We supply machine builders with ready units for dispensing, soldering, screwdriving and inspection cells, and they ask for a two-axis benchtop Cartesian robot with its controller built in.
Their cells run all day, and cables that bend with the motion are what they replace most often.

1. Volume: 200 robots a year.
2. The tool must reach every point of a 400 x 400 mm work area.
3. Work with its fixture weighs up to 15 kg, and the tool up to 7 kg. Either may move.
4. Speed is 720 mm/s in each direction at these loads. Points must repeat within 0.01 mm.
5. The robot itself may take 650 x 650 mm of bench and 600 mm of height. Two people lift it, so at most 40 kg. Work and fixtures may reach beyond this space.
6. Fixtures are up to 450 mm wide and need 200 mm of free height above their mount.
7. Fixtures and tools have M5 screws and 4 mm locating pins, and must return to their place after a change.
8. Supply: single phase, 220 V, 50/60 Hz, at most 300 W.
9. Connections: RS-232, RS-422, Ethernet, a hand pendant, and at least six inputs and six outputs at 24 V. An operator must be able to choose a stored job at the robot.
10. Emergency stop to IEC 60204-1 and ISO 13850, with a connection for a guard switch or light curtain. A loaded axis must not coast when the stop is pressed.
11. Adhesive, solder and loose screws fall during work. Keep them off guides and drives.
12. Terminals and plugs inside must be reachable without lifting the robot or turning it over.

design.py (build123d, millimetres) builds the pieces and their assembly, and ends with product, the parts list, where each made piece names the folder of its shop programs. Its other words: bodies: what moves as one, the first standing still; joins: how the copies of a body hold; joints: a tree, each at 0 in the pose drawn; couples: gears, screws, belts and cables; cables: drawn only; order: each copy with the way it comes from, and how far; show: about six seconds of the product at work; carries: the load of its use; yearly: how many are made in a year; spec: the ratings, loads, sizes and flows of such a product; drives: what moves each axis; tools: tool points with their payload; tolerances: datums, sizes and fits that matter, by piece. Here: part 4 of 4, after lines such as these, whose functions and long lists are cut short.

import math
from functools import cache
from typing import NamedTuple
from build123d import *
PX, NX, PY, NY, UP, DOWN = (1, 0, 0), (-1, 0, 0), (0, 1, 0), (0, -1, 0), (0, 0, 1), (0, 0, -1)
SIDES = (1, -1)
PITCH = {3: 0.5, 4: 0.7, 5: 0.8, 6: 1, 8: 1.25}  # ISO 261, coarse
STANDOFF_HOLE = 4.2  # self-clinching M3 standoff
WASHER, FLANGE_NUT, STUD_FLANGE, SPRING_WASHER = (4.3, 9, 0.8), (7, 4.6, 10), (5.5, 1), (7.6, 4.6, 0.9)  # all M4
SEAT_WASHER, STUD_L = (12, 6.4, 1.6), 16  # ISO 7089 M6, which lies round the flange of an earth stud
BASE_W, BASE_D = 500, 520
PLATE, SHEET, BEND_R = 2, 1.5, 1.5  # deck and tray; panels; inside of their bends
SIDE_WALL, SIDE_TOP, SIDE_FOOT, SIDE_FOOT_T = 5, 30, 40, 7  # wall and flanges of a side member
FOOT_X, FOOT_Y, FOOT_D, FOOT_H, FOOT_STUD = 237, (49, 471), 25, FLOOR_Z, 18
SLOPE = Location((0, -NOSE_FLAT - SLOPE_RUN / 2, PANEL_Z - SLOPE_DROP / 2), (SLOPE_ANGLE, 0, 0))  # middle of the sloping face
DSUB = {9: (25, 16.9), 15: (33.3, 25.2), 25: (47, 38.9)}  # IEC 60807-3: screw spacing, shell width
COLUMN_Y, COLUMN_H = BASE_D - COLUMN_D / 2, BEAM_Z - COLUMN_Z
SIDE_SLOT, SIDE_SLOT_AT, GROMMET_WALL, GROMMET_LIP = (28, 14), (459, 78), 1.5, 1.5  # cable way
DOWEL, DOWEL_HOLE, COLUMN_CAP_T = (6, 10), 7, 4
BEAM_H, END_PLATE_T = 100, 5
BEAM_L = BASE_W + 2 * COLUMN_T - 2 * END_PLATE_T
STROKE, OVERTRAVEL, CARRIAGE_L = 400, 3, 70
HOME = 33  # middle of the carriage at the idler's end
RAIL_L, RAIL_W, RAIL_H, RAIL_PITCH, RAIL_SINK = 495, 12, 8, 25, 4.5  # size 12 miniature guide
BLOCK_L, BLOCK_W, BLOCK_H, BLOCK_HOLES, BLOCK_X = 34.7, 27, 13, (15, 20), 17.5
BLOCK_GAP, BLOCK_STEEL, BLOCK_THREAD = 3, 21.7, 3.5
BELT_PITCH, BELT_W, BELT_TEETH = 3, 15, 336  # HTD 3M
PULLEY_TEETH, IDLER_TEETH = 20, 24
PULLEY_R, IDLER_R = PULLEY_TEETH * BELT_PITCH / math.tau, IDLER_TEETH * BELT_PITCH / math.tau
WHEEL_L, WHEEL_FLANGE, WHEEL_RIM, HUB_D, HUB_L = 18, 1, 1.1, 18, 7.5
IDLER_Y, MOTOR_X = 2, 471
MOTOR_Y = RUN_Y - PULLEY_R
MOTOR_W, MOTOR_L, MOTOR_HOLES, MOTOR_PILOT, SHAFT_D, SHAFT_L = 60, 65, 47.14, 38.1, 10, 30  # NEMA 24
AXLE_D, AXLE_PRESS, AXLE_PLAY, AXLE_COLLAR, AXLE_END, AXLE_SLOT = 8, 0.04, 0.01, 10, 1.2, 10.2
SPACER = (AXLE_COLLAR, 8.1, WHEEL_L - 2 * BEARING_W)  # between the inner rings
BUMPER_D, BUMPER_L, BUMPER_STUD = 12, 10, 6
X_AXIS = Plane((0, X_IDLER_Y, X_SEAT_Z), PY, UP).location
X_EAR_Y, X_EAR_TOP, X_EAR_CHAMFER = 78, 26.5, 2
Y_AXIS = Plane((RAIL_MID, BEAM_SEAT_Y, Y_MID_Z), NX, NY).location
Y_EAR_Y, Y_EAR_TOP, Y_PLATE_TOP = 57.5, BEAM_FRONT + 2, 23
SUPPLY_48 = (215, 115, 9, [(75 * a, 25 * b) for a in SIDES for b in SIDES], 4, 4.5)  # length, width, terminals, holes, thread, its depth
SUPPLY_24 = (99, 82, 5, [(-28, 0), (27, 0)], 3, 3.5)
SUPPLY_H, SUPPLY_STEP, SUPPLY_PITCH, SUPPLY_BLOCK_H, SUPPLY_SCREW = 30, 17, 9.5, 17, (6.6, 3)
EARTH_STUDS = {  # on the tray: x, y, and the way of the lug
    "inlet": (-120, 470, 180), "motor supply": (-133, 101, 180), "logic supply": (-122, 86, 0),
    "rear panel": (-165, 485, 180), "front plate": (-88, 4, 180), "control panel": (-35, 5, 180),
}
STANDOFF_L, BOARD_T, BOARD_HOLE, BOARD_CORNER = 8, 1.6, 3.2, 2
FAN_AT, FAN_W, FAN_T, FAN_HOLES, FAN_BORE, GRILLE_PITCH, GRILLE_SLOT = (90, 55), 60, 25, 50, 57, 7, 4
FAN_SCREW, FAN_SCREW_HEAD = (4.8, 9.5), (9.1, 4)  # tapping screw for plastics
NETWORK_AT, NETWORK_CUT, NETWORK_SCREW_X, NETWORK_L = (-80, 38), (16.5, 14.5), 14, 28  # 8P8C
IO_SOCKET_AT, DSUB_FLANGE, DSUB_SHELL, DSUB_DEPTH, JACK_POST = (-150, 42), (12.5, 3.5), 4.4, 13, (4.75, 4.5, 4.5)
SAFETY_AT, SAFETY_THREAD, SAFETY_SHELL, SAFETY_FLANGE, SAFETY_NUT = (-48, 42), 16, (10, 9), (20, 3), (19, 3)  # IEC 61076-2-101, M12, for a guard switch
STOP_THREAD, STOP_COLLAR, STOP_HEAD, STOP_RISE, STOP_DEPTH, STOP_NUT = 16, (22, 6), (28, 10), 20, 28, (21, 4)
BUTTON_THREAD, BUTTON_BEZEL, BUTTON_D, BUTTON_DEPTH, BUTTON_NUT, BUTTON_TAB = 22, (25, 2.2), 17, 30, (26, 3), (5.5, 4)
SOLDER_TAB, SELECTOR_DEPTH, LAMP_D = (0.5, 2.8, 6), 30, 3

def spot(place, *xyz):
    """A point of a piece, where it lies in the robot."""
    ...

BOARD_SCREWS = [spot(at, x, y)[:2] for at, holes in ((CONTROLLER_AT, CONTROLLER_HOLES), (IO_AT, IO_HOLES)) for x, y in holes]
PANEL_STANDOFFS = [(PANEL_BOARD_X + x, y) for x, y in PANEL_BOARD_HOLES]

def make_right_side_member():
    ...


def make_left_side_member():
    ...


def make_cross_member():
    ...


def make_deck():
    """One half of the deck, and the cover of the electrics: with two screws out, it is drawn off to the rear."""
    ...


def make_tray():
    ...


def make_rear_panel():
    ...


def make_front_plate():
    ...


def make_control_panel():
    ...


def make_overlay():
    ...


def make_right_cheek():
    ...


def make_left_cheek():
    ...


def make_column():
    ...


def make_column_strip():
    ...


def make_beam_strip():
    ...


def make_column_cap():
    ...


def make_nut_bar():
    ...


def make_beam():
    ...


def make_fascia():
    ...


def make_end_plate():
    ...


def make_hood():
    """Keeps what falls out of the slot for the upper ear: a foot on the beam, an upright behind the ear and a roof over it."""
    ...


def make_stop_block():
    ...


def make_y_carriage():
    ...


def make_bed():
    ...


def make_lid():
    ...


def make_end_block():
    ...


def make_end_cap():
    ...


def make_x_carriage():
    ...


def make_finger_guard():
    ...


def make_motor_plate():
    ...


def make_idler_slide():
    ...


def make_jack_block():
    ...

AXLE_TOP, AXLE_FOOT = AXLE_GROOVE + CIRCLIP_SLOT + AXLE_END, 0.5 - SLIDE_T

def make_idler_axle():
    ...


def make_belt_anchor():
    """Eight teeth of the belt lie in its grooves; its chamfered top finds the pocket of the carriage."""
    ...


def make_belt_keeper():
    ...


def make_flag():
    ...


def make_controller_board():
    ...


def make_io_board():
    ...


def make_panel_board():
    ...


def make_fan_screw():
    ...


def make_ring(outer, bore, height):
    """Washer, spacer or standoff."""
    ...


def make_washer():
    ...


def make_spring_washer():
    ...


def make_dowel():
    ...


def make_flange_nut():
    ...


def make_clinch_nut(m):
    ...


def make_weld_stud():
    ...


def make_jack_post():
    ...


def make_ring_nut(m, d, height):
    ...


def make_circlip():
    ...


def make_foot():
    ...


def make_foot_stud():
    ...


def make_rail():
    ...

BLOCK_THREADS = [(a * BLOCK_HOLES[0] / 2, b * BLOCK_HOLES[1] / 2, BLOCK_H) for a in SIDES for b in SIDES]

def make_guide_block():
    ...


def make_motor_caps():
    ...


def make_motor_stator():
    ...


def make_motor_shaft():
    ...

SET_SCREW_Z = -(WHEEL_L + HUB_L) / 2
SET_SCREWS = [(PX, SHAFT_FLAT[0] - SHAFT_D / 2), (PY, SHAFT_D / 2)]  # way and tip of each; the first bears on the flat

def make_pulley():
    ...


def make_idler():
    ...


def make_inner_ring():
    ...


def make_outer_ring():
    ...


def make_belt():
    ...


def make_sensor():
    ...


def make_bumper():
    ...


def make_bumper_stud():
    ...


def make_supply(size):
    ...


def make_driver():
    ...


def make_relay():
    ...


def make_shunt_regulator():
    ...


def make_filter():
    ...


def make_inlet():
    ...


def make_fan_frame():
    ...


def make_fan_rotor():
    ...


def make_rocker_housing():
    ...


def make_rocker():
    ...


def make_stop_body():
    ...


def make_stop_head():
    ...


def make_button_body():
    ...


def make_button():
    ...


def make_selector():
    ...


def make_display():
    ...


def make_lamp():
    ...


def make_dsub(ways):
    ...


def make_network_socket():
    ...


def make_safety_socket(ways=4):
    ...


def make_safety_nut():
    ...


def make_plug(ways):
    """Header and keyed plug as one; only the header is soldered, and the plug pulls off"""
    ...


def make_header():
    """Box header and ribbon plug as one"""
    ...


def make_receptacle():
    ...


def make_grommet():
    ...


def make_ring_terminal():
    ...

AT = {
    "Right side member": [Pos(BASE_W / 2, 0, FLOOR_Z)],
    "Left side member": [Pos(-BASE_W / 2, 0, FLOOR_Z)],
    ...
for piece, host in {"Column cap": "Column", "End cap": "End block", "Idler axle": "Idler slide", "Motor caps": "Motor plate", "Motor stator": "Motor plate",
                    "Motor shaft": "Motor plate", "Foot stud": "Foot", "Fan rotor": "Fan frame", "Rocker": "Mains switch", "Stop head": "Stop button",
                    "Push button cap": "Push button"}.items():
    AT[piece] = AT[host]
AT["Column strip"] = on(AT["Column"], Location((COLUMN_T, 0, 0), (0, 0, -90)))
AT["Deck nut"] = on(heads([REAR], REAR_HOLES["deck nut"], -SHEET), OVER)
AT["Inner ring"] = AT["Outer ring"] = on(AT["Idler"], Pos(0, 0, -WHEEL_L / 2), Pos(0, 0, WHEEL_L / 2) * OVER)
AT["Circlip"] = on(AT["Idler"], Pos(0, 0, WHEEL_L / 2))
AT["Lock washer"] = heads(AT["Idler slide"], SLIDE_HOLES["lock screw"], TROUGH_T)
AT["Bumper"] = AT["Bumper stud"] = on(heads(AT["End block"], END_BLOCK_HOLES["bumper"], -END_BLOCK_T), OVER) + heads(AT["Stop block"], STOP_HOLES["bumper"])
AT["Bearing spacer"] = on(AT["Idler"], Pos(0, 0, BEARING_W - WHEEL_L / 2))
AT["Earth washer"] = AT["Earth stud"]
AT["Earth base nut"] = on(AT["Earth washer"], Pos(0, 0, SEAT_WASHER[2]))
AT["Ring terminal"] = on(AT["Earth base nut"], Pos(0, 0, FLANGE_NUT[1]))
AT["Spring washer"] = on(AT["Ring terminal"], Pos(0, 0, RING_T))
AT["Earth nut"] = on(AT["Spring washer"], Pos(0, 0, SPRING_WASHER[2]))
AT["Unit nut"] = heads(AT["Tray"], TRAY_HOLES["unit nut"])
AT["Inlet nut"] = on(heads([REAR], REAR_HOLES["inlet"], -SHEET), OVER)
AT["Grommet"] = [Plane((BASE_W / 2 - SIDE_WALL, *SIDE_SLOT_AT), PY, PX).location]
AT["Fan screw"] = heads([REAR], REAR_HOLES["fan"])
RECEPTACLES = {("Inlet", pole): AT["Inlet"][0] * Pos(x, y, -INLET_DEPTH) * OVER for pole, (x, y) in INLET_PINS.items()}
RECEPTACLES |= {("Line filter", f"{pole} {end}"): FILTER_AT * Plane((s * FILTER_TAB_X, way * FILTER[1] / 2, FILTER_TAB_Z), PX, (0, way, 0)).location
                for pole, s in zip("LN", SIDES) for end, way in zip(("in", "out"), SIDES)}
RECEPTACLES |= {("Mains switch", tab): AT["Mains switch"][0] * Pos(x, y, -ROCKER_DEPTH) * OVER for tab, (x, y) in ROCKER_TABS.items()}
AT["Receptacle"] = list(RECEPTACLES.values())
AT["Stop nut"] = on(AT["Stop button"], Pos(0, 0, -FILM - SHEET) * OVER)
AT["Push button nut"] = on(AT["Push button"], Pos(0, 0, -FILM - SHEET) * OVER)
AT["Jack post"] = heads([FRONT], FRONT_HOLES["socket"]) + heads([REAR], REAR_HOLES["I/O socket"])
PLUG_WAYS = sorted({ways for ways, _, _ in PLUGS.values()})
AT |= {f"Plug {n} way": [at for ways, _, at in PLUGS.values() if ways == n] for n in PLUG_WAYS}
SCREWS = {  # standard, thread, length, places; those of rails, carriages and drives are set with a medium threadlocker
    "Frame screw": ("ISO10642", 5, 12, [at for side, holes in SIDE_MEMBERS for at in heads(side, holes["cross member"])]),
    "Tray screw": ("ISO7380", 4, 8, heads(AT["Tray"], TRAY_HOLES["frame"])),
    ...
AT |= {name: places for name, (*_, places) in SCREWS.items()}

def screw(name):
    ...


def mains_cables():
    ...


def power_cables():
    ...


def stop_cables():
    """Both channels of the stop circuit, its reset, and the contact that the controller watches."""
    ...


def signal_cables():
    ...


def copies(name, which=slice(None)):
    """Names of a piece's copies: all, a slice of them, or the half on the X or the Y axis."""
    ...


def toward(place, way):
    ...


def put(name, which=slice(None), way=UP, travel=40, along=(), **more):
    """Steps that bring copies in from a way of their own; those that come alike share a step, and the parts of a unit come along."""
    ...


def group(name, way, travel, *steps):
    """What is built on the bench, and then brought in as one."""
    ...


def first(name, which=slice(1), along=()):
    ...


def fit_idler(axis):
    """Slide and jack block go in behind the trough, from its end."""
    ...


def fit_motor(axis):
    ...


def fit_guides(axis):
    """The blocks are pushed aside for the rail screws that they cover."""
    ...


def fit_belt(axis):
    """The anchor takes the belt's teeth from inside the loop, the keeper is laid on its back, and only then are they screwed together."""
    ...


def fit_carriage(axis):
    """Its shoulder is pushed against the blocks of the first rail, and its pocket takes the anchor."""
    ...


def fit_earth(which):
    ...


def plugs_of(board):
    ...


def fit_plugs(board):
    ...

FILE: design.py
def assembly_order():
    tray_boards = len(BOARD_SCREWS)
    return [
        {"put": copies("Cross member")}, *put("Bed dowel"),
        *[step for k, (side, way) in enumerate((("Right", PX), ("Left", NX))) for step in
          group(f"{side} side", way, 40, first(f"{side} side member"), put("Nut bar", slice(2 * k, 2 * k + 2)), put("Nut bar screw", slice(4 * k, 4 * k + 4)),
                put("Dowel", slice(2 * k, 2 * k + 2)))],
        *put("Frame screw"), *put("Foot stud", way=DOWN, along=["Foot"]), *put("Grommet", travel=15),
        *group("X bed", UP, 120, first("Bed"), fit_idler("X"), fit_motor("X"), fit_belt("X")),
        *put("Bed bolt"), *fit_guides("X"), *fit_carriage("X"),
        *[step for k, (side, way) in enumerate((("right", PX), ("left", NX))) for step in
          group(f"{side} column", way, 40, first("Column", slice(k, k + 1)), put("Column cap", slice(k, k + 1), DOWN), put("Column cap screw", slice(2 * k, 2 * k + 2)),
                put("Beam dowel", slice(k, k + 1)))],
        *put("Column bolt"),
        *group("Y beam", UP, 40, first("Beam"), fit_idler("Y")),
        *put("Beam bolt", travel=120), *fit_motor("Y"), *fit_belt("Y"), *fit_guides("Y"), *fit_carriage("Y"),
        *[step for k, side in enumerate(("right", "left")) for step in
          group(f"{side} stop", NY, 50, first("Stop block", slice(k, k + 1)), put("Bumper stud", slice(4 + k, 5 + k), along=["Bumper"]))],
        *put("Stop block screw"),
        *[step for k, (end, way) in enumerate((("front", NY), ("rear", PY))) for step in
          group(f"{end} end", way, 40, first("End block", slice(k, k + 1)), put("Bumper stud", slice(2 * k, 2 * k + 2), along=["Bumper"]))],
        *put("End block screw"), *put("End cap"), *put("End cap screw"), *put("Lid"), *put("Lid screw"),
        # The harness is laid in the open duct of the column, and the strip then slides down past the end of the beam.
        *put("Column strip", travel=COLUMN_H + BEAM_H + 10), *put("Beam strip", travel=BEAM_L + 10), *put("End plate", slice(1)), *put("Fascia"), *put("End plate", slice(1, 2)), *put("End plate screw"),
        *put("Hood"), *put("Hood screw"),
        *group("rear", PY, 50, first("Rear panel"), put("Clinch nut", slice(3, 6), travel=8), put("Inlet nut", travel=8), put("Deck nut", travel=8), fit_earth(slice(-3, -2)),
               put("Inlet", travel=50), put("Inlet screw"), put("Receptacle", slice(3), travel=10),
               put("Fan frame", along=["Fan rotor"]), put("Fan screw"),
               put("Network socket", way=DOWN), put("Network screw"), put("I/O socket", way=DOWN), put("Jack post", slice(6, 8)),
               put("Safety socket", way=DOWN), put("Safety nut"), put("Second stop socket", way=DOWN), put("Second stop nut")),
        *put("Rear panel screw"),
        *group("nose", NY, 60, first("Control panel"), put("Standoff", slice(tray_boards, None), DOWN), fit_earth(slice(-1, None)), put("Overlay"),
               group("front", DOWN, 70, first("Front plate"), put("Clinch nut", slice(3), travel=8), fit_earth(slice(-2, -1))),
               put("Right cheek", way=PX), put("Left cheek", way=NX), put("Cheek screw", travel=15),
               put("Stop button", along=["Stop head"], travel=50), put("Stop nut"), put("Push button", along=["Push button cap"], travel=50), put("Push button nut"),
               put("Program selector"),
               group("panel board", toward(SLOPE, DOWN), 40, first("Panel board"), put("Display"), put("Run lamp"), put("Fault lamp"), fit_plugs("Panel board")),
               put("Board screw", slice(tray_boards, None)),
               put("Mains switch", along=["Rocker"]), put("Receptacle", slice(7, 11), travel=10),
               put("Pendant socket", way=DOWN), put("RS422 socket", way=DOWN), put("Serial socket", way=DOWN), put("Jack post", slice(6))),
        *put("Panel screw"),
        *group("tray", DOWN, 60, first("Tray"), put("Standoff", slice(tray_boards), DOWN), put("Unit nut", travel=8), fit_earth(slice(len(EARTH_STUDS))),
               put("Motor supply"), put("Motor supply screw"), put("Logic supply"), put("Logic supply screw"),
               put("Driver"), put("Safety relay"), put("Shunt regulator"), put("Line filter"), put("Unit screw"), put("Receptacle", slice(3, 7), travel=10),
               group("controller", UP, 40, first("Controller board"), fit_plugs("Controller board")),
               group("I/O board", UP, 40, first("I/O board"), fit_plugs("I/O board"), put("Ribbon header")), put("Board screw", slice(tray_boards))),
        *put("Tray screw"),
        *[step for k, side in enumerate(("right", "left")) for step in
          group(f"{side} deck", PY, BASE_D + 20, first("Deck", slice(k, k + 1)), put("Finger guard", slice(k, k + 1)))],
        *put("Deck screw"),
    ]

if __name__ == "__main__":
    assembly = Compound(children=[
        AT["Right side member"][0] * make_right_side_member(),  # Right side member-1
        AT["Left side member"][0] * make_left_side_member(),  # Left side member-1
        *[at * make_cross_member() for at in AT["Cross member"]],  # Cross member
        *[at * make_deck() for at in AT["Deck"]],  # Deck
        AT["Tray"][0] * make_tray(),  # Tray-1
        AT["Rear panel"][0] * make_rear_panel(),  # Rear panel-1
        AT["Front plate"][0] * make_front_plate(),  # Front plate-1
        AT["Control panel"][0] * make_control_panel(),  # Control panel-1
        AT["Overlay"][0] * make_overlay(),  # Overlay-1
        AT["Right cheek"][0] * make_right_cheek(),  # Right cheek-1
        AT["Left cheek"][0] * make_left_cheek(),  # Left cheek-1
        *[at * make_column() for at in AT["Column"]],  # Column
        *[at * make_column_strip() for at in AT["Column strip"]],  # Column strip
        *[at * make_column_cap() for at in AT["Column cap"]],  # Column cap
        *[at * make_nut_bar() for at in AT["Nut bar"]],  # Nut bar
        AT["Beam"][0] * make_beam(),  # Beam-1
        AT["Beam strip"][0] * make_beam_strip(),  # Beam strip-1
        AT["Fascia"][0] * make_fascia(),  # Fascia-1
        AT["Hood"][0] * make_hood(),  # Hood-1
        *[at * make_end_plate() for at in AT["End plate"]],  # End plate
        *[at * make_stop_block() for at in AT["Stop block"]],  # Stop block
        AT["Y carriage"][0] * make_y_carriage(),  # Y carriage-1
        AT["Bed"][0] * make_bed(),  # Bed-1
        AT["Lid"][0] * make_lid(),  # Lid-1
        *[at * make_end_block() for at in AT["End block"]],  # End block
        *[at * make_end_cap() for at in AT["End cap"]],  # End cap
        AT["X carriage"][0] * make_x_carriage(),  # X carriage-1
        *[at * make_finger_guard() for at in AT["Finger guard"]],  # Finger guard
        *[at * make_motor_plate() for at in AT["Motor plate"]],  # Motor plate
        *[at * make_idler_slide() for at in AT["Idler slide"]],  # Idler slide
        *[at * make_jack_block() for at in AT["Jack block"]],  # Jack block
        *[at * make_idler_axle() for at in AT["Idler axle"]],  # Idler axle
        *[at * make_belt_anchor() for at in AT["Belt anchor"]],  # Belt anchor
        *[at * make_belt_keeper() for at in AT["Belt keeper"]],  # Belt keeper
        *[at * make_flag() for at in AT["Flag"]],  # Flag
        AT["Controller board"][0] * make_controller_board(),  # Controller board-1
        AT["I/O board"][0] * make_io_board(),  # I/O board-1
        AT["Panel board"][0] * make_panel_board(),  # Panel board-1
        *[at * make_rail() for at in AT["Rail"]],  # Rail
        *[at * make_guide_block() for at in AT["Guide block"]],  # Guide block
        *[at * make_motor_caps() for at in AT["Motor caps"]],  # Motor caps
        *[at * make_motor_stator() for at in AT["Motor stator"]],  # Motor stator
        *[at * make_motor_shaft() for at in AT["Motor shaft"]],  # Motor shaft
        *[at * make_pulley() for at in AT["Pulley"]],  # Pulley
        *[at * make_idler() for at in AT["Idler"]],  # Idler
        *[at * make_outer_ring() for at in AT["Outer ring"]],  # Outer ring
        *[at * make_circlip() for at in AT["Circlip"]],  # Circlip
        *[at * make_belt() for at in AT["Belt"]],  # Belt
        *[at * make_sensor() for at in AT["Sensor"]],  # Sensor
        *[at * make_bumper() for at in AT["Bumper"]],  # Bumper
        *[at * make_bumper_stud() for at in AT["Bumper stud"]],  # Bumper stud
        *[at * make_foot() for at in AT["Foot"]],  # Foot
        *[at * make_foot_stud() for at in AT["Foot stud"]],  # Foot stud
        *[at * make_dowel() for at in AT["Dowel"]],  # Dowel
        *[at * make_dowel() for at in AT["Beam dowel"]],  # Beam dowel
        AT["Bed dowel"][0] * make_dowel(),  # Bed dowel-1
        *[at * make_clinch_nut(4) for at in AT["Clinch nut"]],  # Clinch nut
        *[at * make_driver() for at in AT["Driver"]],  # Driver
        AT["Inlet"][0] * make_inlet(),  # Inlet-1
        AT["Fan frame"][0] * make_fan_frame(),  # Fan frame-1
        AT["Fan rotor"][0] * make_fan_rotor(),  # Fan rotor-1
        AT["Network socket"][0] * make_network_socket(),  # Network socket-1
        AT["Rocker"][0] * make_rocker(),  # Rocker-1
        AT["Stop head"][0] * make_stop_head(),  # Stop head-1
        AT["Display"][0] * make_display(),  # Display-1
        *[at * make_ring_terminal() for at in AT["Ring terminal"]],  # Ring terminal
        *[at * make_inner_ring() for at in AT["Inner ring"]],  # Inner ring
        *[at * make_ring(*SPACER) for at in AT["Bearing spacer"]],  # Bearing spacer
        *[at * make_washer() for at in AT["Lock washer"]],  # Lock washer
        *[at * make_ring(*SEAT_WASHER) for at in AT["Earth washer"]],  # Earth washer
        *[at * make_spring_washer() for at in AT["Spring washer"]],  # Spring washer
        *[at * make_clinch_nut(3) for at in AT["Unit nut"]],  # Unit nut
        *[at * make_clinch_nut(3) for at in AT["Inlet nut"]],  # Inlet nut
        AT["Grommet"][0] * make_grommet(),  # Grommet-1
        *[at * make_weld_stud() for at in AT["Earth stud"]],  # Earth stud
        *[at * make_clinch_nut(4) for at in AT["Deck nut"]],  # Deck nut
        *[at * make_flange_nut() for at in AT["Earth base nut"]],  # Earth base nut
        *[at * make_flange_nut() for at in AT["Earth nut"]],  # Earth nut
        *[at * make_receptacle() for at in AT["Receptacle"]],  # Receptacle
        *[at * make_ring(STANDOFF_HOLE, 3, STANDOFF_L) for at in AT["Standoff"]],  # Standoff
        AT["Motor supply"][0] * make_supply(SUPPLY_48),  # Motor supply-1
        AT["Logic supply"][0] * make_supply(SUPPLY_24),  # Logic supply-1
        AT["Safety relay"][0] * make_relay(),  # Safety relay-1
        AT["Shunt regulator"][0] * make_shunt_regulator(),  # Shunt regulator-1
        AT["Line filter"][0] * make_filter(),  # Line filter-1
        AT["Safety socket"][0] * make_safety_socket(),  # Safety socket-1
        AT["Safety nut"][0] * make_safety_nut(),  # Safety nut-1
        AT["Second stop socket"][0] * make_safety_socket(5),  # Second stop socket-1
        AT["Second stop nut"][0] * make_safety_nut(),  # Second stop nut-1
        AT["I/O socket"][0] * make_dsub(25),  # I/O socket-1
        AT["Pendant socket"][0] * make_dsub(15),  # Pendant socket-1
        AT["RS422 socket"][0] * make_dsub(9),  # RS422 socket-1
        AT["Serial socket"][0] * make_dsub(9),  # Serial socket-1
        *[at * make_jack_post() for at in AT["Jack post"]],  # Jack post
        AT["Mains switch"][0] * make_rocker_housing(),  # Mains switch-1
        AT["Stop button"][0] * make_stop_body(),  # Stop button-1
        AT["Stop nut"][0] * make_ring_nut(STOP_THREAD, *STOP_NUT),  # Stop nut-1
        *[at * make_button_body() for at in AT["Push button"]],  # Push button
        *[at * make_button() for at in AT["Push button cap"]],  # Push button cap
        *[at * make_ring_nut(BUTTON_THREAD, *BUTTON_NUT) for at in AT["Push button nut"]],  # Push button nut
        AT["Program selector"][0] * make_selector(),  # Program selector-1
        AT["Run lamp"][0] * make_lamp(),  # Run lamp-1
        AT["Fault lamp"][0] * make_lamp(),  # Fault lamp-1
        AT["Ribbon header"][0] * make_header(),  # Ribbon header-1
        *[at * make_plug(2) for at in AT["Plug 2 way"]],  # Plug 2 way
        *[at * make_plug(3) for at in AT["Plug 3 way"]],  # Plug 3 way
        *[at * make_plug(4) for at in AT["Plug 4 way"]],  # Plug 4 way
        *[at * make_plug(5) for at in AT["Plug 5 way"]],  # Plug 5 way
        *[at * make_plug(6) for at in AT["Plug 6 way"]],  # Plug 6 way
        *[at * make_plug(8) for at in AT["Plug 8 way"]],  # Plug 8 way
        *[at * screw("Frame screw") for at in AT["Frame screw"]],  # Frame screw
        *[at * screw("Tray screw") for at in AT["Tray screw"]],  # Tray screw
        *[at * screw("Rear panel screw") for at in AT["Rear panel screw"]],  # Rear panel screw
        *[at * screw("Panel screw") for at in AT["Panel screw"]],  # Panel screw
        *[at * screw("Cheek screw") for at in AT["Cheek screw"]],  # Cheek screw
        *[at * screw("Column bolt") for at in AT["Column bolt"]],  # Column bolt
        *[at * screw("Column cap screw") for at in AT["Column cap screw"]],  # Column cap screw
        *[at * screw("Beam bolt") for at in AT["Beam bolt"]],  # Beam bolt
        *[at * screw("End plate screw") for at in AT["End plate screw"]],  # End plate screw
        *[at * screw("Hood screw") for at in AT["Hood screw"]],  # Hood screw
        *[at * screw("Stop block screw") for at in AT["Stop block screw"]],  # Stop block screw
        *[at * screw("Bed bolt") for at in AT["Bed bolt"]],  # Bed bolt
        *[at * screw("Deck screw") for at in AT["Deck screw"]],  # Deck screw
        *[at * screw("Nut bar screw") for at in AT["Nut bar screw"]],  # Nut bar screw
        *[at * screw("End block screw") for at in AT["End block screw"]],  # End block screw
        *[at * screw("Lid screw") for at in AT["Lid screw"]],  # Lid screw
        *[at * screw("End cap screw") for at in AT["End cap screw"]],  # End cap screw
        *[at * screw("Rail screw") for at in AT["Rail screw"]],  # Rail screw
        *[at * screw("Block screw") for at in AT["Block screw"]],  # Block screw
        *[at * screw("Anchor screw") for at in AT["Anchor screw"]],  # Anchor screw
        *[at * screw("Keeper screw") for at in AT["Keeper screw"]],  # Keeper screw
        *[at * screw("Flag screw") for at in AT["Flag screw"]],  # Flag screw
        *[at * screw("Sensor screw") for at in AT["Sensor screw"]],  # Sensor screw
        *[at * screw("Motor screw") for at in AT["Motor screw"]],  # Motor screw
        *[at * screw("Motor plate screw") for at in AT["Motor plate screw"]],  # Motor plate screw
        *[at * screw("Set screw") for at in AT["Set screw"]],  # Set screw
        *[at * screw("Jack block screw") for at in AT["Jack block screw"]],  # Jack block screw
        *[at * screw("Jack screw") for at in AT["Jack screw"]],  # Jack screw
        *[at * screw("Lock screw") for at in AT["Lock screw"]],  # Lock screw
        *[at * screw("Motor supply screw") for at in AT["Motor supply screw"]],  # Motor supply screw
        *[at * screw("Logic supply screw") for at in AT["Logic supply screw"]],  # Logic supply screw
        *[at * screw("Unit screw") for at in AT["Unit screw"]],  # Unit screw
        *[at * screw("Board screw") for at in AT["Board screw"]],  # Board screw
        *[at * screw("Inlet screw") for at in AT["Inlet screw"]],  # Inlet screw
        *[at * make_fan_screw() for at in AT["Fan screw"]],  # Fan screw
        *[at * screw("Network screw") for at in AT["Network screw"]],  # Network screw
    ])


# ---------------------------------------------------------------- product
WHITE, LIGHT, GREY, DARK = "#f6f6f4", "#e4e4e2", "#9a9a9a", "#5f5f5f"
RED, YELLOW = "#c8102e", "#f7c600"  # emergency stop to IEC 60204-1 and ISO 13850: a red head on a yellow collar and disc
PROFILE, BAR, STEEL = "aluminium 6063-T6", "aluminium 6061-T6", "steel DC01"
MADE = {  # material, finish
    "Right side member": (PROFILE, f"{GREY} paint"), "Left side member": (PROFILE, f"{GREY} paint"), "Cross member": (PROFILE, "aluminium"),
    "Deck": (STEEL, f"{LIGHT} paint"), "Tray": (STEEL, "zinc steel"), "Rear panel": (STEEL, f"{DARK} paint"), "Front plate": (STEEL, f"{DARK} paint"),
    "Control panel": (STEEL, f"{LIGHT} paint"), "Overlay": ("PET", f"{WHITE} plastic"), "Right cheek": ("acetal (POM)", "black plastic"), "Left cheek": ("acetal (POM)", "black plastic"),
    "Column": (PROFILE, f"{GREY} paint"), "Column strip": (PROFILE, f"{GREY} paint"), "Column cap": (BAR, f"{GREY} paint"), "Nut bar": ("mild steel S235", "zinc steel"),
    "Beam": (PROFILE, f"{LIGHT} paint"), "Beam strip": (PROFILE, f"{LIGHT} paint"), "Fascia": (PROFILE, f"{DARK} paint"), "Hood": (STEEL, f"{LIGHT} paint"), "End plate": (BAR, f"{GREY} paint"),
    "Stop block": (BAR, "aluminium"), "Y carriage": (BAR, "aluminium"), "Bed": (PROFILE, "aluminium"), "Lid": (PROFILE, f"{WHITE} paint"), "End block": (BAR, "aluminium"),
    "End cap": ("acetal (POM)", "black plastic"), "X carriage": (BAR, "aluminium"), "Finger guard": ("foam", "#c8c8c8 rubber"), "Motor plate": (BAR, "aluminium"),
    "Idler slide": (BAR, "aluminium"), "Jack block": (BAR, "aluminium"), "Idler axle": ("steel C45", "blackened steel"), "Belt anchor": (BAR, "aluminium"),
    "Belt keeper": (BAR, "aluminium"), "Flag": (STEEL, "zinc steel"),
    "Controller board": ("FR4", "green plastic"), "I/O board": ("FR4", "green plastic"), "Panel board": ("FR4", "green plastic"),
}


def thread(male, d, start, end, pitch=None):
    return {"male": male, "d": d, "pitch": pitch or PITCH[d], "from": list(start), "to": list(end)}


def tapped_at(d, points, top, bottom):
    return [thread(False, d, (x, y, top), (x, y, bottom)) for x, y, *_ in points]


def unit(name, material, finish, grams, threads=(), **more):
    return {"bought": name, "material": material, "finish": finish, "grams": grams, **({"threads": list(threads)} if threads else {}), **more}


def bought_pieces():
    origin = (0, 0, 0)
    guide = f"profile rail and carriage miniature 12, standard, {RAIL_L} long, 2.84 kN"
    motor = f"NEMA stepper motor 24, {MOTOR_W} x {MOTOR_L}, D shaft {SHAFT_D} x {SHAFT_L} on a 6200 front bearing, radial load 230 N at 21 mm, 2 N m, 3 A, with plug"
    bumper = f"urethane bumper 90 Shore A, {BUMPER_D} x {BUMPER_L}, with stud M4 x {BUMPER_STUD}"
    foot = f"rubber foot with stud {FOOT_D} x {FOOT_H}, M6 x {FOOT_STUD}, 26 kg"
    fan = f"axial fan {FAN_W} x {FAN_W} x {FAN_T}, 24 V 2 W, 38 m3/h"
    rocker = "rectangular rocker switch 31 x 25, cut-out 28.5 x 22, 2-pole, 250 V 16 A"
    stop = f"emergency stop button {STOP_THREAD} mm, {STOP_HEAD[0]} mm red head, yellow collar, twist release, 2 NC, 24 V 3 A"
    button = f"panel push button {BUTTON_THREAD} mm, momentary, flush, 2 NO, 24 V 5 A"
    safety = f"M12 panel socket, A-coded, 4 way, 4 A, with lock nut M{SAFETY_THREAD} x 1.5"
    second_stop = f"M12 panel socket, B-coded, 5 way, 4 A, with lock nut M{SAFETY_THREAD} x 1.5"
    nut = unit("serrated flange nut M4, class 8, zinc plated", "zinc steel", "zinc steel", 1.3, [thread(False, 4, origin, (0, 0, FLANGE_NUT[1]))])
    pieces = {name: {"bought": f"{standard} M{m}x{length}"} for name, (standard, m, length, _) in SCREWS.items()}
    pieces |= {
        "Rail": unit(guide, "bearing steel", "ground steel", 321),
        "Guide block": unit(guide, "bearing steel", "ground steel", 34, tapped_at(3, BLOCK_THREADS, BLOCK_H, BLOCK_H - BLOCK_THREAD)),
        "Motor caps": unit(motor, "die-cast aluminium", "aluminium", 130),
        "Motor stator": unit(motor, "laminated steel", "black paint", 860),
        "Motor shaft": unit(motor, "stainless steel 303", "ground steel", 20),
        "Pulley": unit(f"timing pulley HTD 3M, {PULLEY_TEETH} teeth, {BELT_W} mm belt, bore {SHAFT_D}", "aluminium 6061", "aluminium", 12,
                       [thread(False, 4, Vector(0, 0, SET_SCREW_Z) + Vector(way) * SHAFT_D / 2, Vector(0, 0, SET_SCREW_Z) + Vector(way) * HUB_D / 2) for way, _ in SET_SCREWS]),
        "Idler": unit(f"toothed idler pulley HTD 3M, {IDLER_TEETH} teeth, {BELT_W} mm belt, bored for two 688 bearings", "aluminium 6061", "aluminium", 9),
        "Inner ring": {"bought": "BEARING 688"},
        "Outer ring": {"bought": "BEARING 688"},
        "Circlip": unit("shaft circlip DIN 471 8 x 0.8, groove 7.6 x 0.9", "spring steel", "blackened spring steel", 0.24, flexible=True),
        "Belt": unit(f"timing belt round-tooth 3 mm, {BELT_W} wide, endless, {BELT_TEETH * BELT_PITCH} long, {BELT_TEETH} teeth", "rubber", "black rubber", 37),
        "Sensor": unit("slotted optical sensor, 5 mm gap, 24 V 15 mA, NPN, with 3-way XH socket and plug", "pbt", "black plastic", 3),
        "Bumper": unit(bumper, "rubber", "black rubber", 1.2),
        "Bumper stud": unit(bumper, "zinc steel", "zinc steel", 1.5, [thread(True, 4, origin, (0, 0, -BUMPER_STUD))]),
        "Bearing spacer": unit(f"bearing spacer {AXLE_D} x {SPACER[0]} x {SPACER[2]}, steel", "zinc steel", "zinc steel", 1.7),
        "Foot": unit(foot, "rubber", "black rubber", 9),
        "Foot stud": unit(foot, "zinc steel", "zinc steel", 9.9, [thread(True, 6, origin, (0, 0, FOOT_STUD))]),
        **{name: {"bought": f"ISO2338 {DOWEL[0]}x{DOWEL[1]}"} for name in ("Dowel", "Beam dowel", "Bed dowel")},
        "Lock washer": {"bought": "ISO7089 M4"},
        "Earth washer": {"bought": "ISO7089 M6"},
        "Spring washer": unit("spring lock washer M4, DIN 127 B, 4.1 x 7.6 x 0.9", "spring steel", "zinc steel", 0.2),
        "Earth stud": unit(f"weld stud M4 x {STUD_L}, ISO 13918 PT, steel 4.8, copper plated", "mild steel S235", "copper plated steel", 1.4,
                           [thread(True, 4, (0, 0, STUD_FLANGE[1]), (0, 0, STUD_L))]),
        "Unit nut": {"bought": "CLINCH M3"},
        "Inlet nut": {"bought": "CLINCH M3"},
        "Grommet": unit(f"oval rubber grommet for a slot {SIDE_SLOT[0]} x {SIDE_SLOT[1]}, {SIDE_WALL} mm panel", "rubber", "black rubber", 1.8),
        "Earth base nut": nut, "Earth nut": nut,
        "Deck nut": {"bought": "CLINCH M4"},
        "Fan screw": {"bought": f"TAPPING {FAN_SCREW[0]}x{FAN_SCREW[1]}"},
        "Receptacle": unit("push-on terminal 6.3 x 0.8, DIN 46245, crimped, fully insulated", "brass, tinned", "red plastic", 1.1),
        "Clinch nut": {"bought": "CLINCH M4"},
        "Standoff": {"bought": f"STANDOFF M3x{STANDOFF_L}"},
        "Ring terminal": unit("insulated ring lug for an M4 stud and 1 mm2 earth wire", "copper, tinned", "tin", 0.6),
        "Driver": unit("microstep driver 20-80 V DC, 4.5 A peak, 12800 steps a turn, resonance damping, sensorless stall detection, isolated inputs and stall output", "aluminium", "black paint", 280),
        "Safety relay": unit("safety relay module 24 V DC 3 W, two channels, monitored reset, 2 instant and 2 off-delayed (0.3 s) paths 250 V 6 A, each of two guided contacts in series",
                             "pa66", "yellow plastic", 190),
        "Shunt regulator": unit("shunt regulator for a 48 V bus, clamps at 52 V, 10 ohm, 25 W steady, 270 W peak", "aluminium", "black paint", 110),
        "Safety socket": unit(safety, "brass, nickel plated", "nickel", 19.9, [thread(True, SAFETY_THREAD, origin, (0, 0, SAFETY_SHELL[0]), 1.5)]),
        "Safety nut": unit(safety, "brass, nickel plated", "nickel", 2.8, [thread(False, SAFETY_THREAD, origin, (0, 0, SAFETY_NUT[1]), 1.5)]),
        "Second stop socket": unit(second_stop, "brass, nickel plated", "nickel", 19.9, [thread(True, SAFETY_THREAD, origin, (0, 0, SAFETY_SHELL[0]), 1.5)]),
        "Second stop nut": unit(second_stop, "brass, nickel plated", "nickel", 2.8, [thread(False, SAFETY_THREAD, origin, (0, 0, SAFETY_NUT[1]), 1.5)]),
        "Line filter": unit("mains line filter 250 V 6 A, metal case, 6.3 mm tabs", "tinned steel", "tin", 110),
        "Inlet": unit("IEC appliance inlet C14, 10 A, with fuse T 4 A, screwed, 6.3 mm tabs", "pa6", "black plastic", 18),
        "Fan frame": unit(fan, "pbt, glass-filled", "black plastic", 38),
        "Fan rotor": unit(fan, "pbt, glass-filled", "dark grey plastic", 26),
        "Network socket": unit("panel socket RJ45 8P8C, shielded, with two M3 ears", "pbt", "black plastic", 12, tapped_at(3, [(s * NETWORK_SCREW_X, 0) for s in SIDES], -SHEET, -SHEET - 5)),
        "Jack post": unit("D-sub jack screw M3, hexagon 4.75", "nickel brass", "nickel", 0.9, [thread(True, 3, origin, (0, 0, -JACK_POST[2]))]),
        "Mains switch": unit(rocker, "pa66", "black plastic", 11),
        "Rocker": unit(rocker, "pa66", "dark grey plastic", 3.6),
        "Stop button": unit(stop, "pa6", f"{YELLOW} plastic", 14, [thread(True, STOP_THREAD, origin, (0, 0, -STOP_DEPTH / 2), 1)]),
        "Stop head": unit(stop, "pa6", f"{RED} plastic", 6),
        "Stop nut": unit(f"ring nut M{STOP_THREAD} x 1", "nickel brass", "nickel", 4, [thread(False, STOP_THREAD, origin, (0, 0, STOP_NUT[1]), 1)]),
        "Push button": unit(button, "stainless steel 304", "stainless steel", 29, [thread(True, BUTTON_THREAD, origin, (0, 0, -BUTTON_DEPTH / 2), 1)]),
        "Push button cap": unit(button, "stainless steel 304", "stainless steel", 4.5),
        "Push button nut": unit(f"ring nut M{BUTTON_THREAD} x 1", "nickel brass", "nickel", 3.6, [thread(False, BUTTON_THREAD, origin, (0, 0, BUTTON_NUT[1]), 1)]),
        "Program selector": unit("push-wheel switch, 2 digits, BCD with diodes, snap-in, 24 V 0.1 A", "pc", "dark grey plastic", 14),
        "Display": unit("LED display, 2 digits, 7 segments, common cathode, red", "epoxy", "dark grey plastic", 3),
        "Run lamp": unit(f"LED {LAMP_D} mm green 10 mA, on a spacer", "epoxy", "green plastic", 0.2),
        "Fault lamp": unit(f"LED {LAMP_D} mm red 10 mA, on a spacer", "epoxy", "red plastic", 0.2),
        "Ribbon header": unit("box header 2 x 13, 2.54 mm, with keyed ribbon plug", "pbt", "grey plastic", 5),
    }
    for name, rating, grams, (length, width, _, holes, m, deep) in (("Motor supply", "48 V 200 W, 4.4 A, inrush limited to 20 A", 660, SUPPLY_48), ("Logic supply", "24 V 50 W, 2.2 A", 230, SUPPLY_24)):
        pieces[name] = unit(f"enclosed power supply {rating}, {length} x {width} x {SUPPLY_H}", "aluminium", "aluminium", grams, tapped_at(m, holes, 0, deep))
    for name, ways in (("RS422 socket", 9), ("Serial socket", 9), ("Pendant socket", 15), ("I/O socket", 25)):
        pieces[name] = unit(f"D-sub socket {ways} way, solder cups, with M3 clinch nuts", "nickel steel", "nickel", round(0.6 * ways),
                            tapped_at(3, [(s * DSUB[ways][0] / 2, 0) for s in SIDES], -SHEET, -SHEET - DSUB_FLANGE[1]))
    for ways in PLUG_WAYS:
        pieces[f"Plug {ways} way"] = unit(f"JST XH header {ways} way with keyed plug, 3 A", "pa66", "white plastic", round(0.2 * ways, 1))
    return pieces


def pairs(name, hosts, kind):
    """Joins the copies of a piece to their hosts, an equal share to each."""
    share = len(AT[name]) // len(hosts)
    return [[copy, hosts[k // share], kind] for k, copy in enumerate(copies(name))]


def axis_bodies(axis):
    carried = ("Guide block", "Block screw", "Belt anchor", "Anchor screw", "Belt keeper", "Keeper screw", "Flag", "Flag screw")
    bodies = {f"{axis} carriage": carried, f"{axis} rotor": ("Motor shaft", "Pulley", "Set screw"), f"{axis} idler": ("Idler", "Outer ring")}
    bodies = {body: [copy for name in names for copy in copies(name, axis)] for body, names in bodies.items()}
    bodies[f"{axis} carriage"].insert(0, f"{axis} carriage-1")
    return bodies


def axis_joints(axis, frame):
    return [{"name": axis, "type": "slide", "on": "frame", "moves": f"{axis} carriage", "at": spot(frame, HOME, 0, BLOCK_H), "axis": toward(frame, PX), "range": [0, STROKE]},
            {"name": f"{axis} rotor", "type": "hinge", "on": "frame", "moves": f"{axis} rotor", "at": spot(frame, MOTOR_X, MOTOR_Y, 0), "axis": toward(frame, DOWN)},
            {"name": f"{axis} idler", "type": "hinge", "on": "frame", "moves": f"{axis} idler", "at": spot(frame, 0, IDLER_Y, 0), "axis": toward(frame, DOWN)}]


def axis_couples(axis, k):
    return [{"follows": f"{axis} rotor", "drive": axis, "ratio": 360 / (PULLEY_TEETH * BELT_PITCH), "between": [f"Pulley-{k}", f"Belt anchor-{k}"], "belt": f"Belt-{k}"},
            {"follows": f"{axis} idler", "drive": f"{axis} rotor", "between": [f"Idler-{k}", f"Pulley-{k}"], "belt": f"Belt-{k}"}]


MOTOR_TORQUE, SPEED, WORK_KG, TOOL_KG = 2000, 720, 15, 7  # N mm holding; mm/s; payloads
HOLDING_PULL = MOTOR_TORQUE / PULLEY_R  # a third of it is rated at full speed, a half in a start

product = {
    "name": "Two-axis benchtop Cartesian robot",
    "yearly": 200,
    "pieces": {name: {"folder": name.lower().replace("/", "").replace(" ", "_"), "material": material, "finish": finish} for name, (material, finish) in MADE.items()} | bought_pieces(),
    "bodies": {"frame": ["Cross member-1"], **axis_bodies("X"), **axis_bodies("Y")},
    "joins": [
        *pairs("Dowel", ["Right side member-1", "Left side member-1"], "press"), *pairs("Beam dowel", copies("Column"), "press"), ["Bed dowel-1", "Cross member-2", "press"],
        *pairs("Deck nut", ["Rear panel-1"], "press"), *pairs("Finger guard", copies("Deck"), "glue"),
        *pairs("Earth stud", ["Tray-1"] * len(EARTH_STUDS) + ["Rear panel-1", "Front plate-1", "Control panel-1"], "weld"), *pairs("Receptacle", [f"{host}-1" for host, _ in RECEPTACLES], "press"),
        *pairs("Clinch nut", ["Front plate-1", "Rear panel-1"], "press"), *pairs("Unit nut", ["Tray-1"], "press"), *pairs("Inlet nut", ["Rear panel-1"], "press"),
        *pairs("Standoff", ["Tray-1"] * len(BOARD_SCREWS) + ["Control panel-1"] * len(PANEL_STANDOFFS), "press"),
        *pairs("Idler axle", copies("Idler slide"), "press"), *pairs("Outer ring", copies("Idler"), "press"), *pairs("Circlip", copies("Idler axle"), "snap"),
        ["Grommet-1", "Right side member-1", "snap"], ["Overlay-1", "Control panel-1", "glue"], ["Mains switch-1", "Front plate-1", "snap"], ["Program selector-1", "Control panel-1", "snap"],
        *[[f"{name}-1", "Panel board-1", "solder"] for name in ("Display", "Run lamp", "Fault lamp")], ["Ribbon header-1", "I/O board-1", "solder"],
        *[[plug, f"{name}-1", "solder"] for name in ("Controller board", "I/O board", "Panel board") for plug in plugs_of(name)],
    ],
    # The shank of the idler axle is pressed into the H7 hole of its slide.
    "tolerances": {"Idler axle": {"features": [{"at": [0, 0, AXLE_FOOT / 2], "d": AXLE_D + AXLE_PRESS, "size": "js6"}]}},
    "joints": axis_joints("X", X_AXIS) + axis_joints("Y", Y_AXIS),
    "couples": axis_couples("X", 1) + axis_couples("Y", 2),
    "carries": [{"on": [f"{axis} carriage-1"], "newtons": 10 * kg} for axis, kg in (("X", WORK_KG), ("Y", TOOL_KG))],
    "drives": [{"joint": axis, "by": [f"Motor caps-{k}", f"Motor shaft-{k}"], "rated": round(HOLDING_PULL / 3), "peak": round(HOLDING_PULL / 2), "speed": SPEED, "brake": False}
               for k, axis in enumerate("XY", 1)],
    "tools": [{"on": "X carriage-1", "at": spot(X_AXIS, HOME, 0, X_EAR_TOP), "payload_kg": WORK_KG},
              {"on": "Y carriage-1", "at": spot(Y_AXIS, HOME, 0, Y_EAR_TOP), "payload_kg": TOOL_KG}],
    # Mains, 220 V 1.4 A: fused inlet, line filter, two-pole rocker, then the logic supply, and the motor supply through the delayed paths 37-38 (live)
    # and 47-48 (neutral) of the safety relay. Earth goes from the inlet to a stud of its own on the tray, and from further studs to each supply and each panel.
    # Frame, deck and bridge are bonded by their screws and dowels, on masked faces.
    # 48 V 4.4 A from the motor supply: unswitched to the X and the Y driver (2 A each) and to the shunt regulator, which takes the 4 J of a braking, over 0.75 mm2.
    # 24 V 2.2 A from the logic supply, over 0.33 mm2: safety relay (A1, A2, 13) and controller, which makes 5 V 1 A and 3.3 V 0.4 A, and feeds sensors, fan and I/O board.
    # X and Y motor, 3 A a phase: their drivers, by 4 x 0.75 mm2 with a plug at the motor; step, direction, enable and stall by the plugs "X driver" and "Y driver".
    # Home and limit sensors: three cores each, with a plug at both ends. The Y cables climb inside the right column. No cable flexes.
    # Stop circuit, two channels: from S11 and S21 through the stop button, the pendant's stop and enabling switch (pendant socket, pins 12-13 and 14-15)
    # a guard or light curtain (safety socket, pins 1-2 and 3-4) and the second stop button (second stop socket, pins 1-2 and 3-4) back to S12 and S22.
    # The pendant's or guard's socket takes a bridging plug when it is not in use. The second stop socket has none: without its button the robot doesn't start.
    # When it opens, path 13-14 cuts the tool outputs and the 24 V of the I/O socket at once (plug "tool power"), and path 23-24 (plug "relay") makes the
    # controller brake both axes: 0.11 s and 40 mm from 720 mm/s with 15 kg. After 0.3 s the motor supply loses both poles. This is stop category 1 of IEC 60204-1.
    # Reset: the second contact of the origin button, on S33-S34; the controller has no way to restore power.
    # Fan, selector, three buttons, panel board, pendant, serial, RS422 and network sockets: the plugs of their names. I/O board: plug "I/O", and a ribbon to its socket.
    # The axes are level and the motors run open loop: there are no brakes and no encoders. With the rated load the ramps are S-shaped and keep to 3 m/s2,
    # which takes 48 N besides friction; a driver that finds its motor stalled halts both axes and calls for homing.
    "cables": mains_cables() + power_cables() + stop_cables() + signal_cables(),
    # The harness is laced with ties, and has slack for drawing out a motor or sensor; ties, slack, bridging plugs, the second stop button with its lead and the mains cord are not drawn
    "order": assembly_order(),
    "show": [{"move": {"X": x, "Y": y}, "seconds": seconds} for x, y, seconds in
             ((STROKE, 0, 1), (STROKE, STROKE, 1), (STROKE / 4, STROKE, 0.8), (STROKE / 4, STROKE / 4, 0.8), (3 * STROKE / 4, 3 * STROKE / 4, 1), (0, 0, 1.4))],
    "spec": {"grams": 33900, "volts": 220, "watts": 300},
}
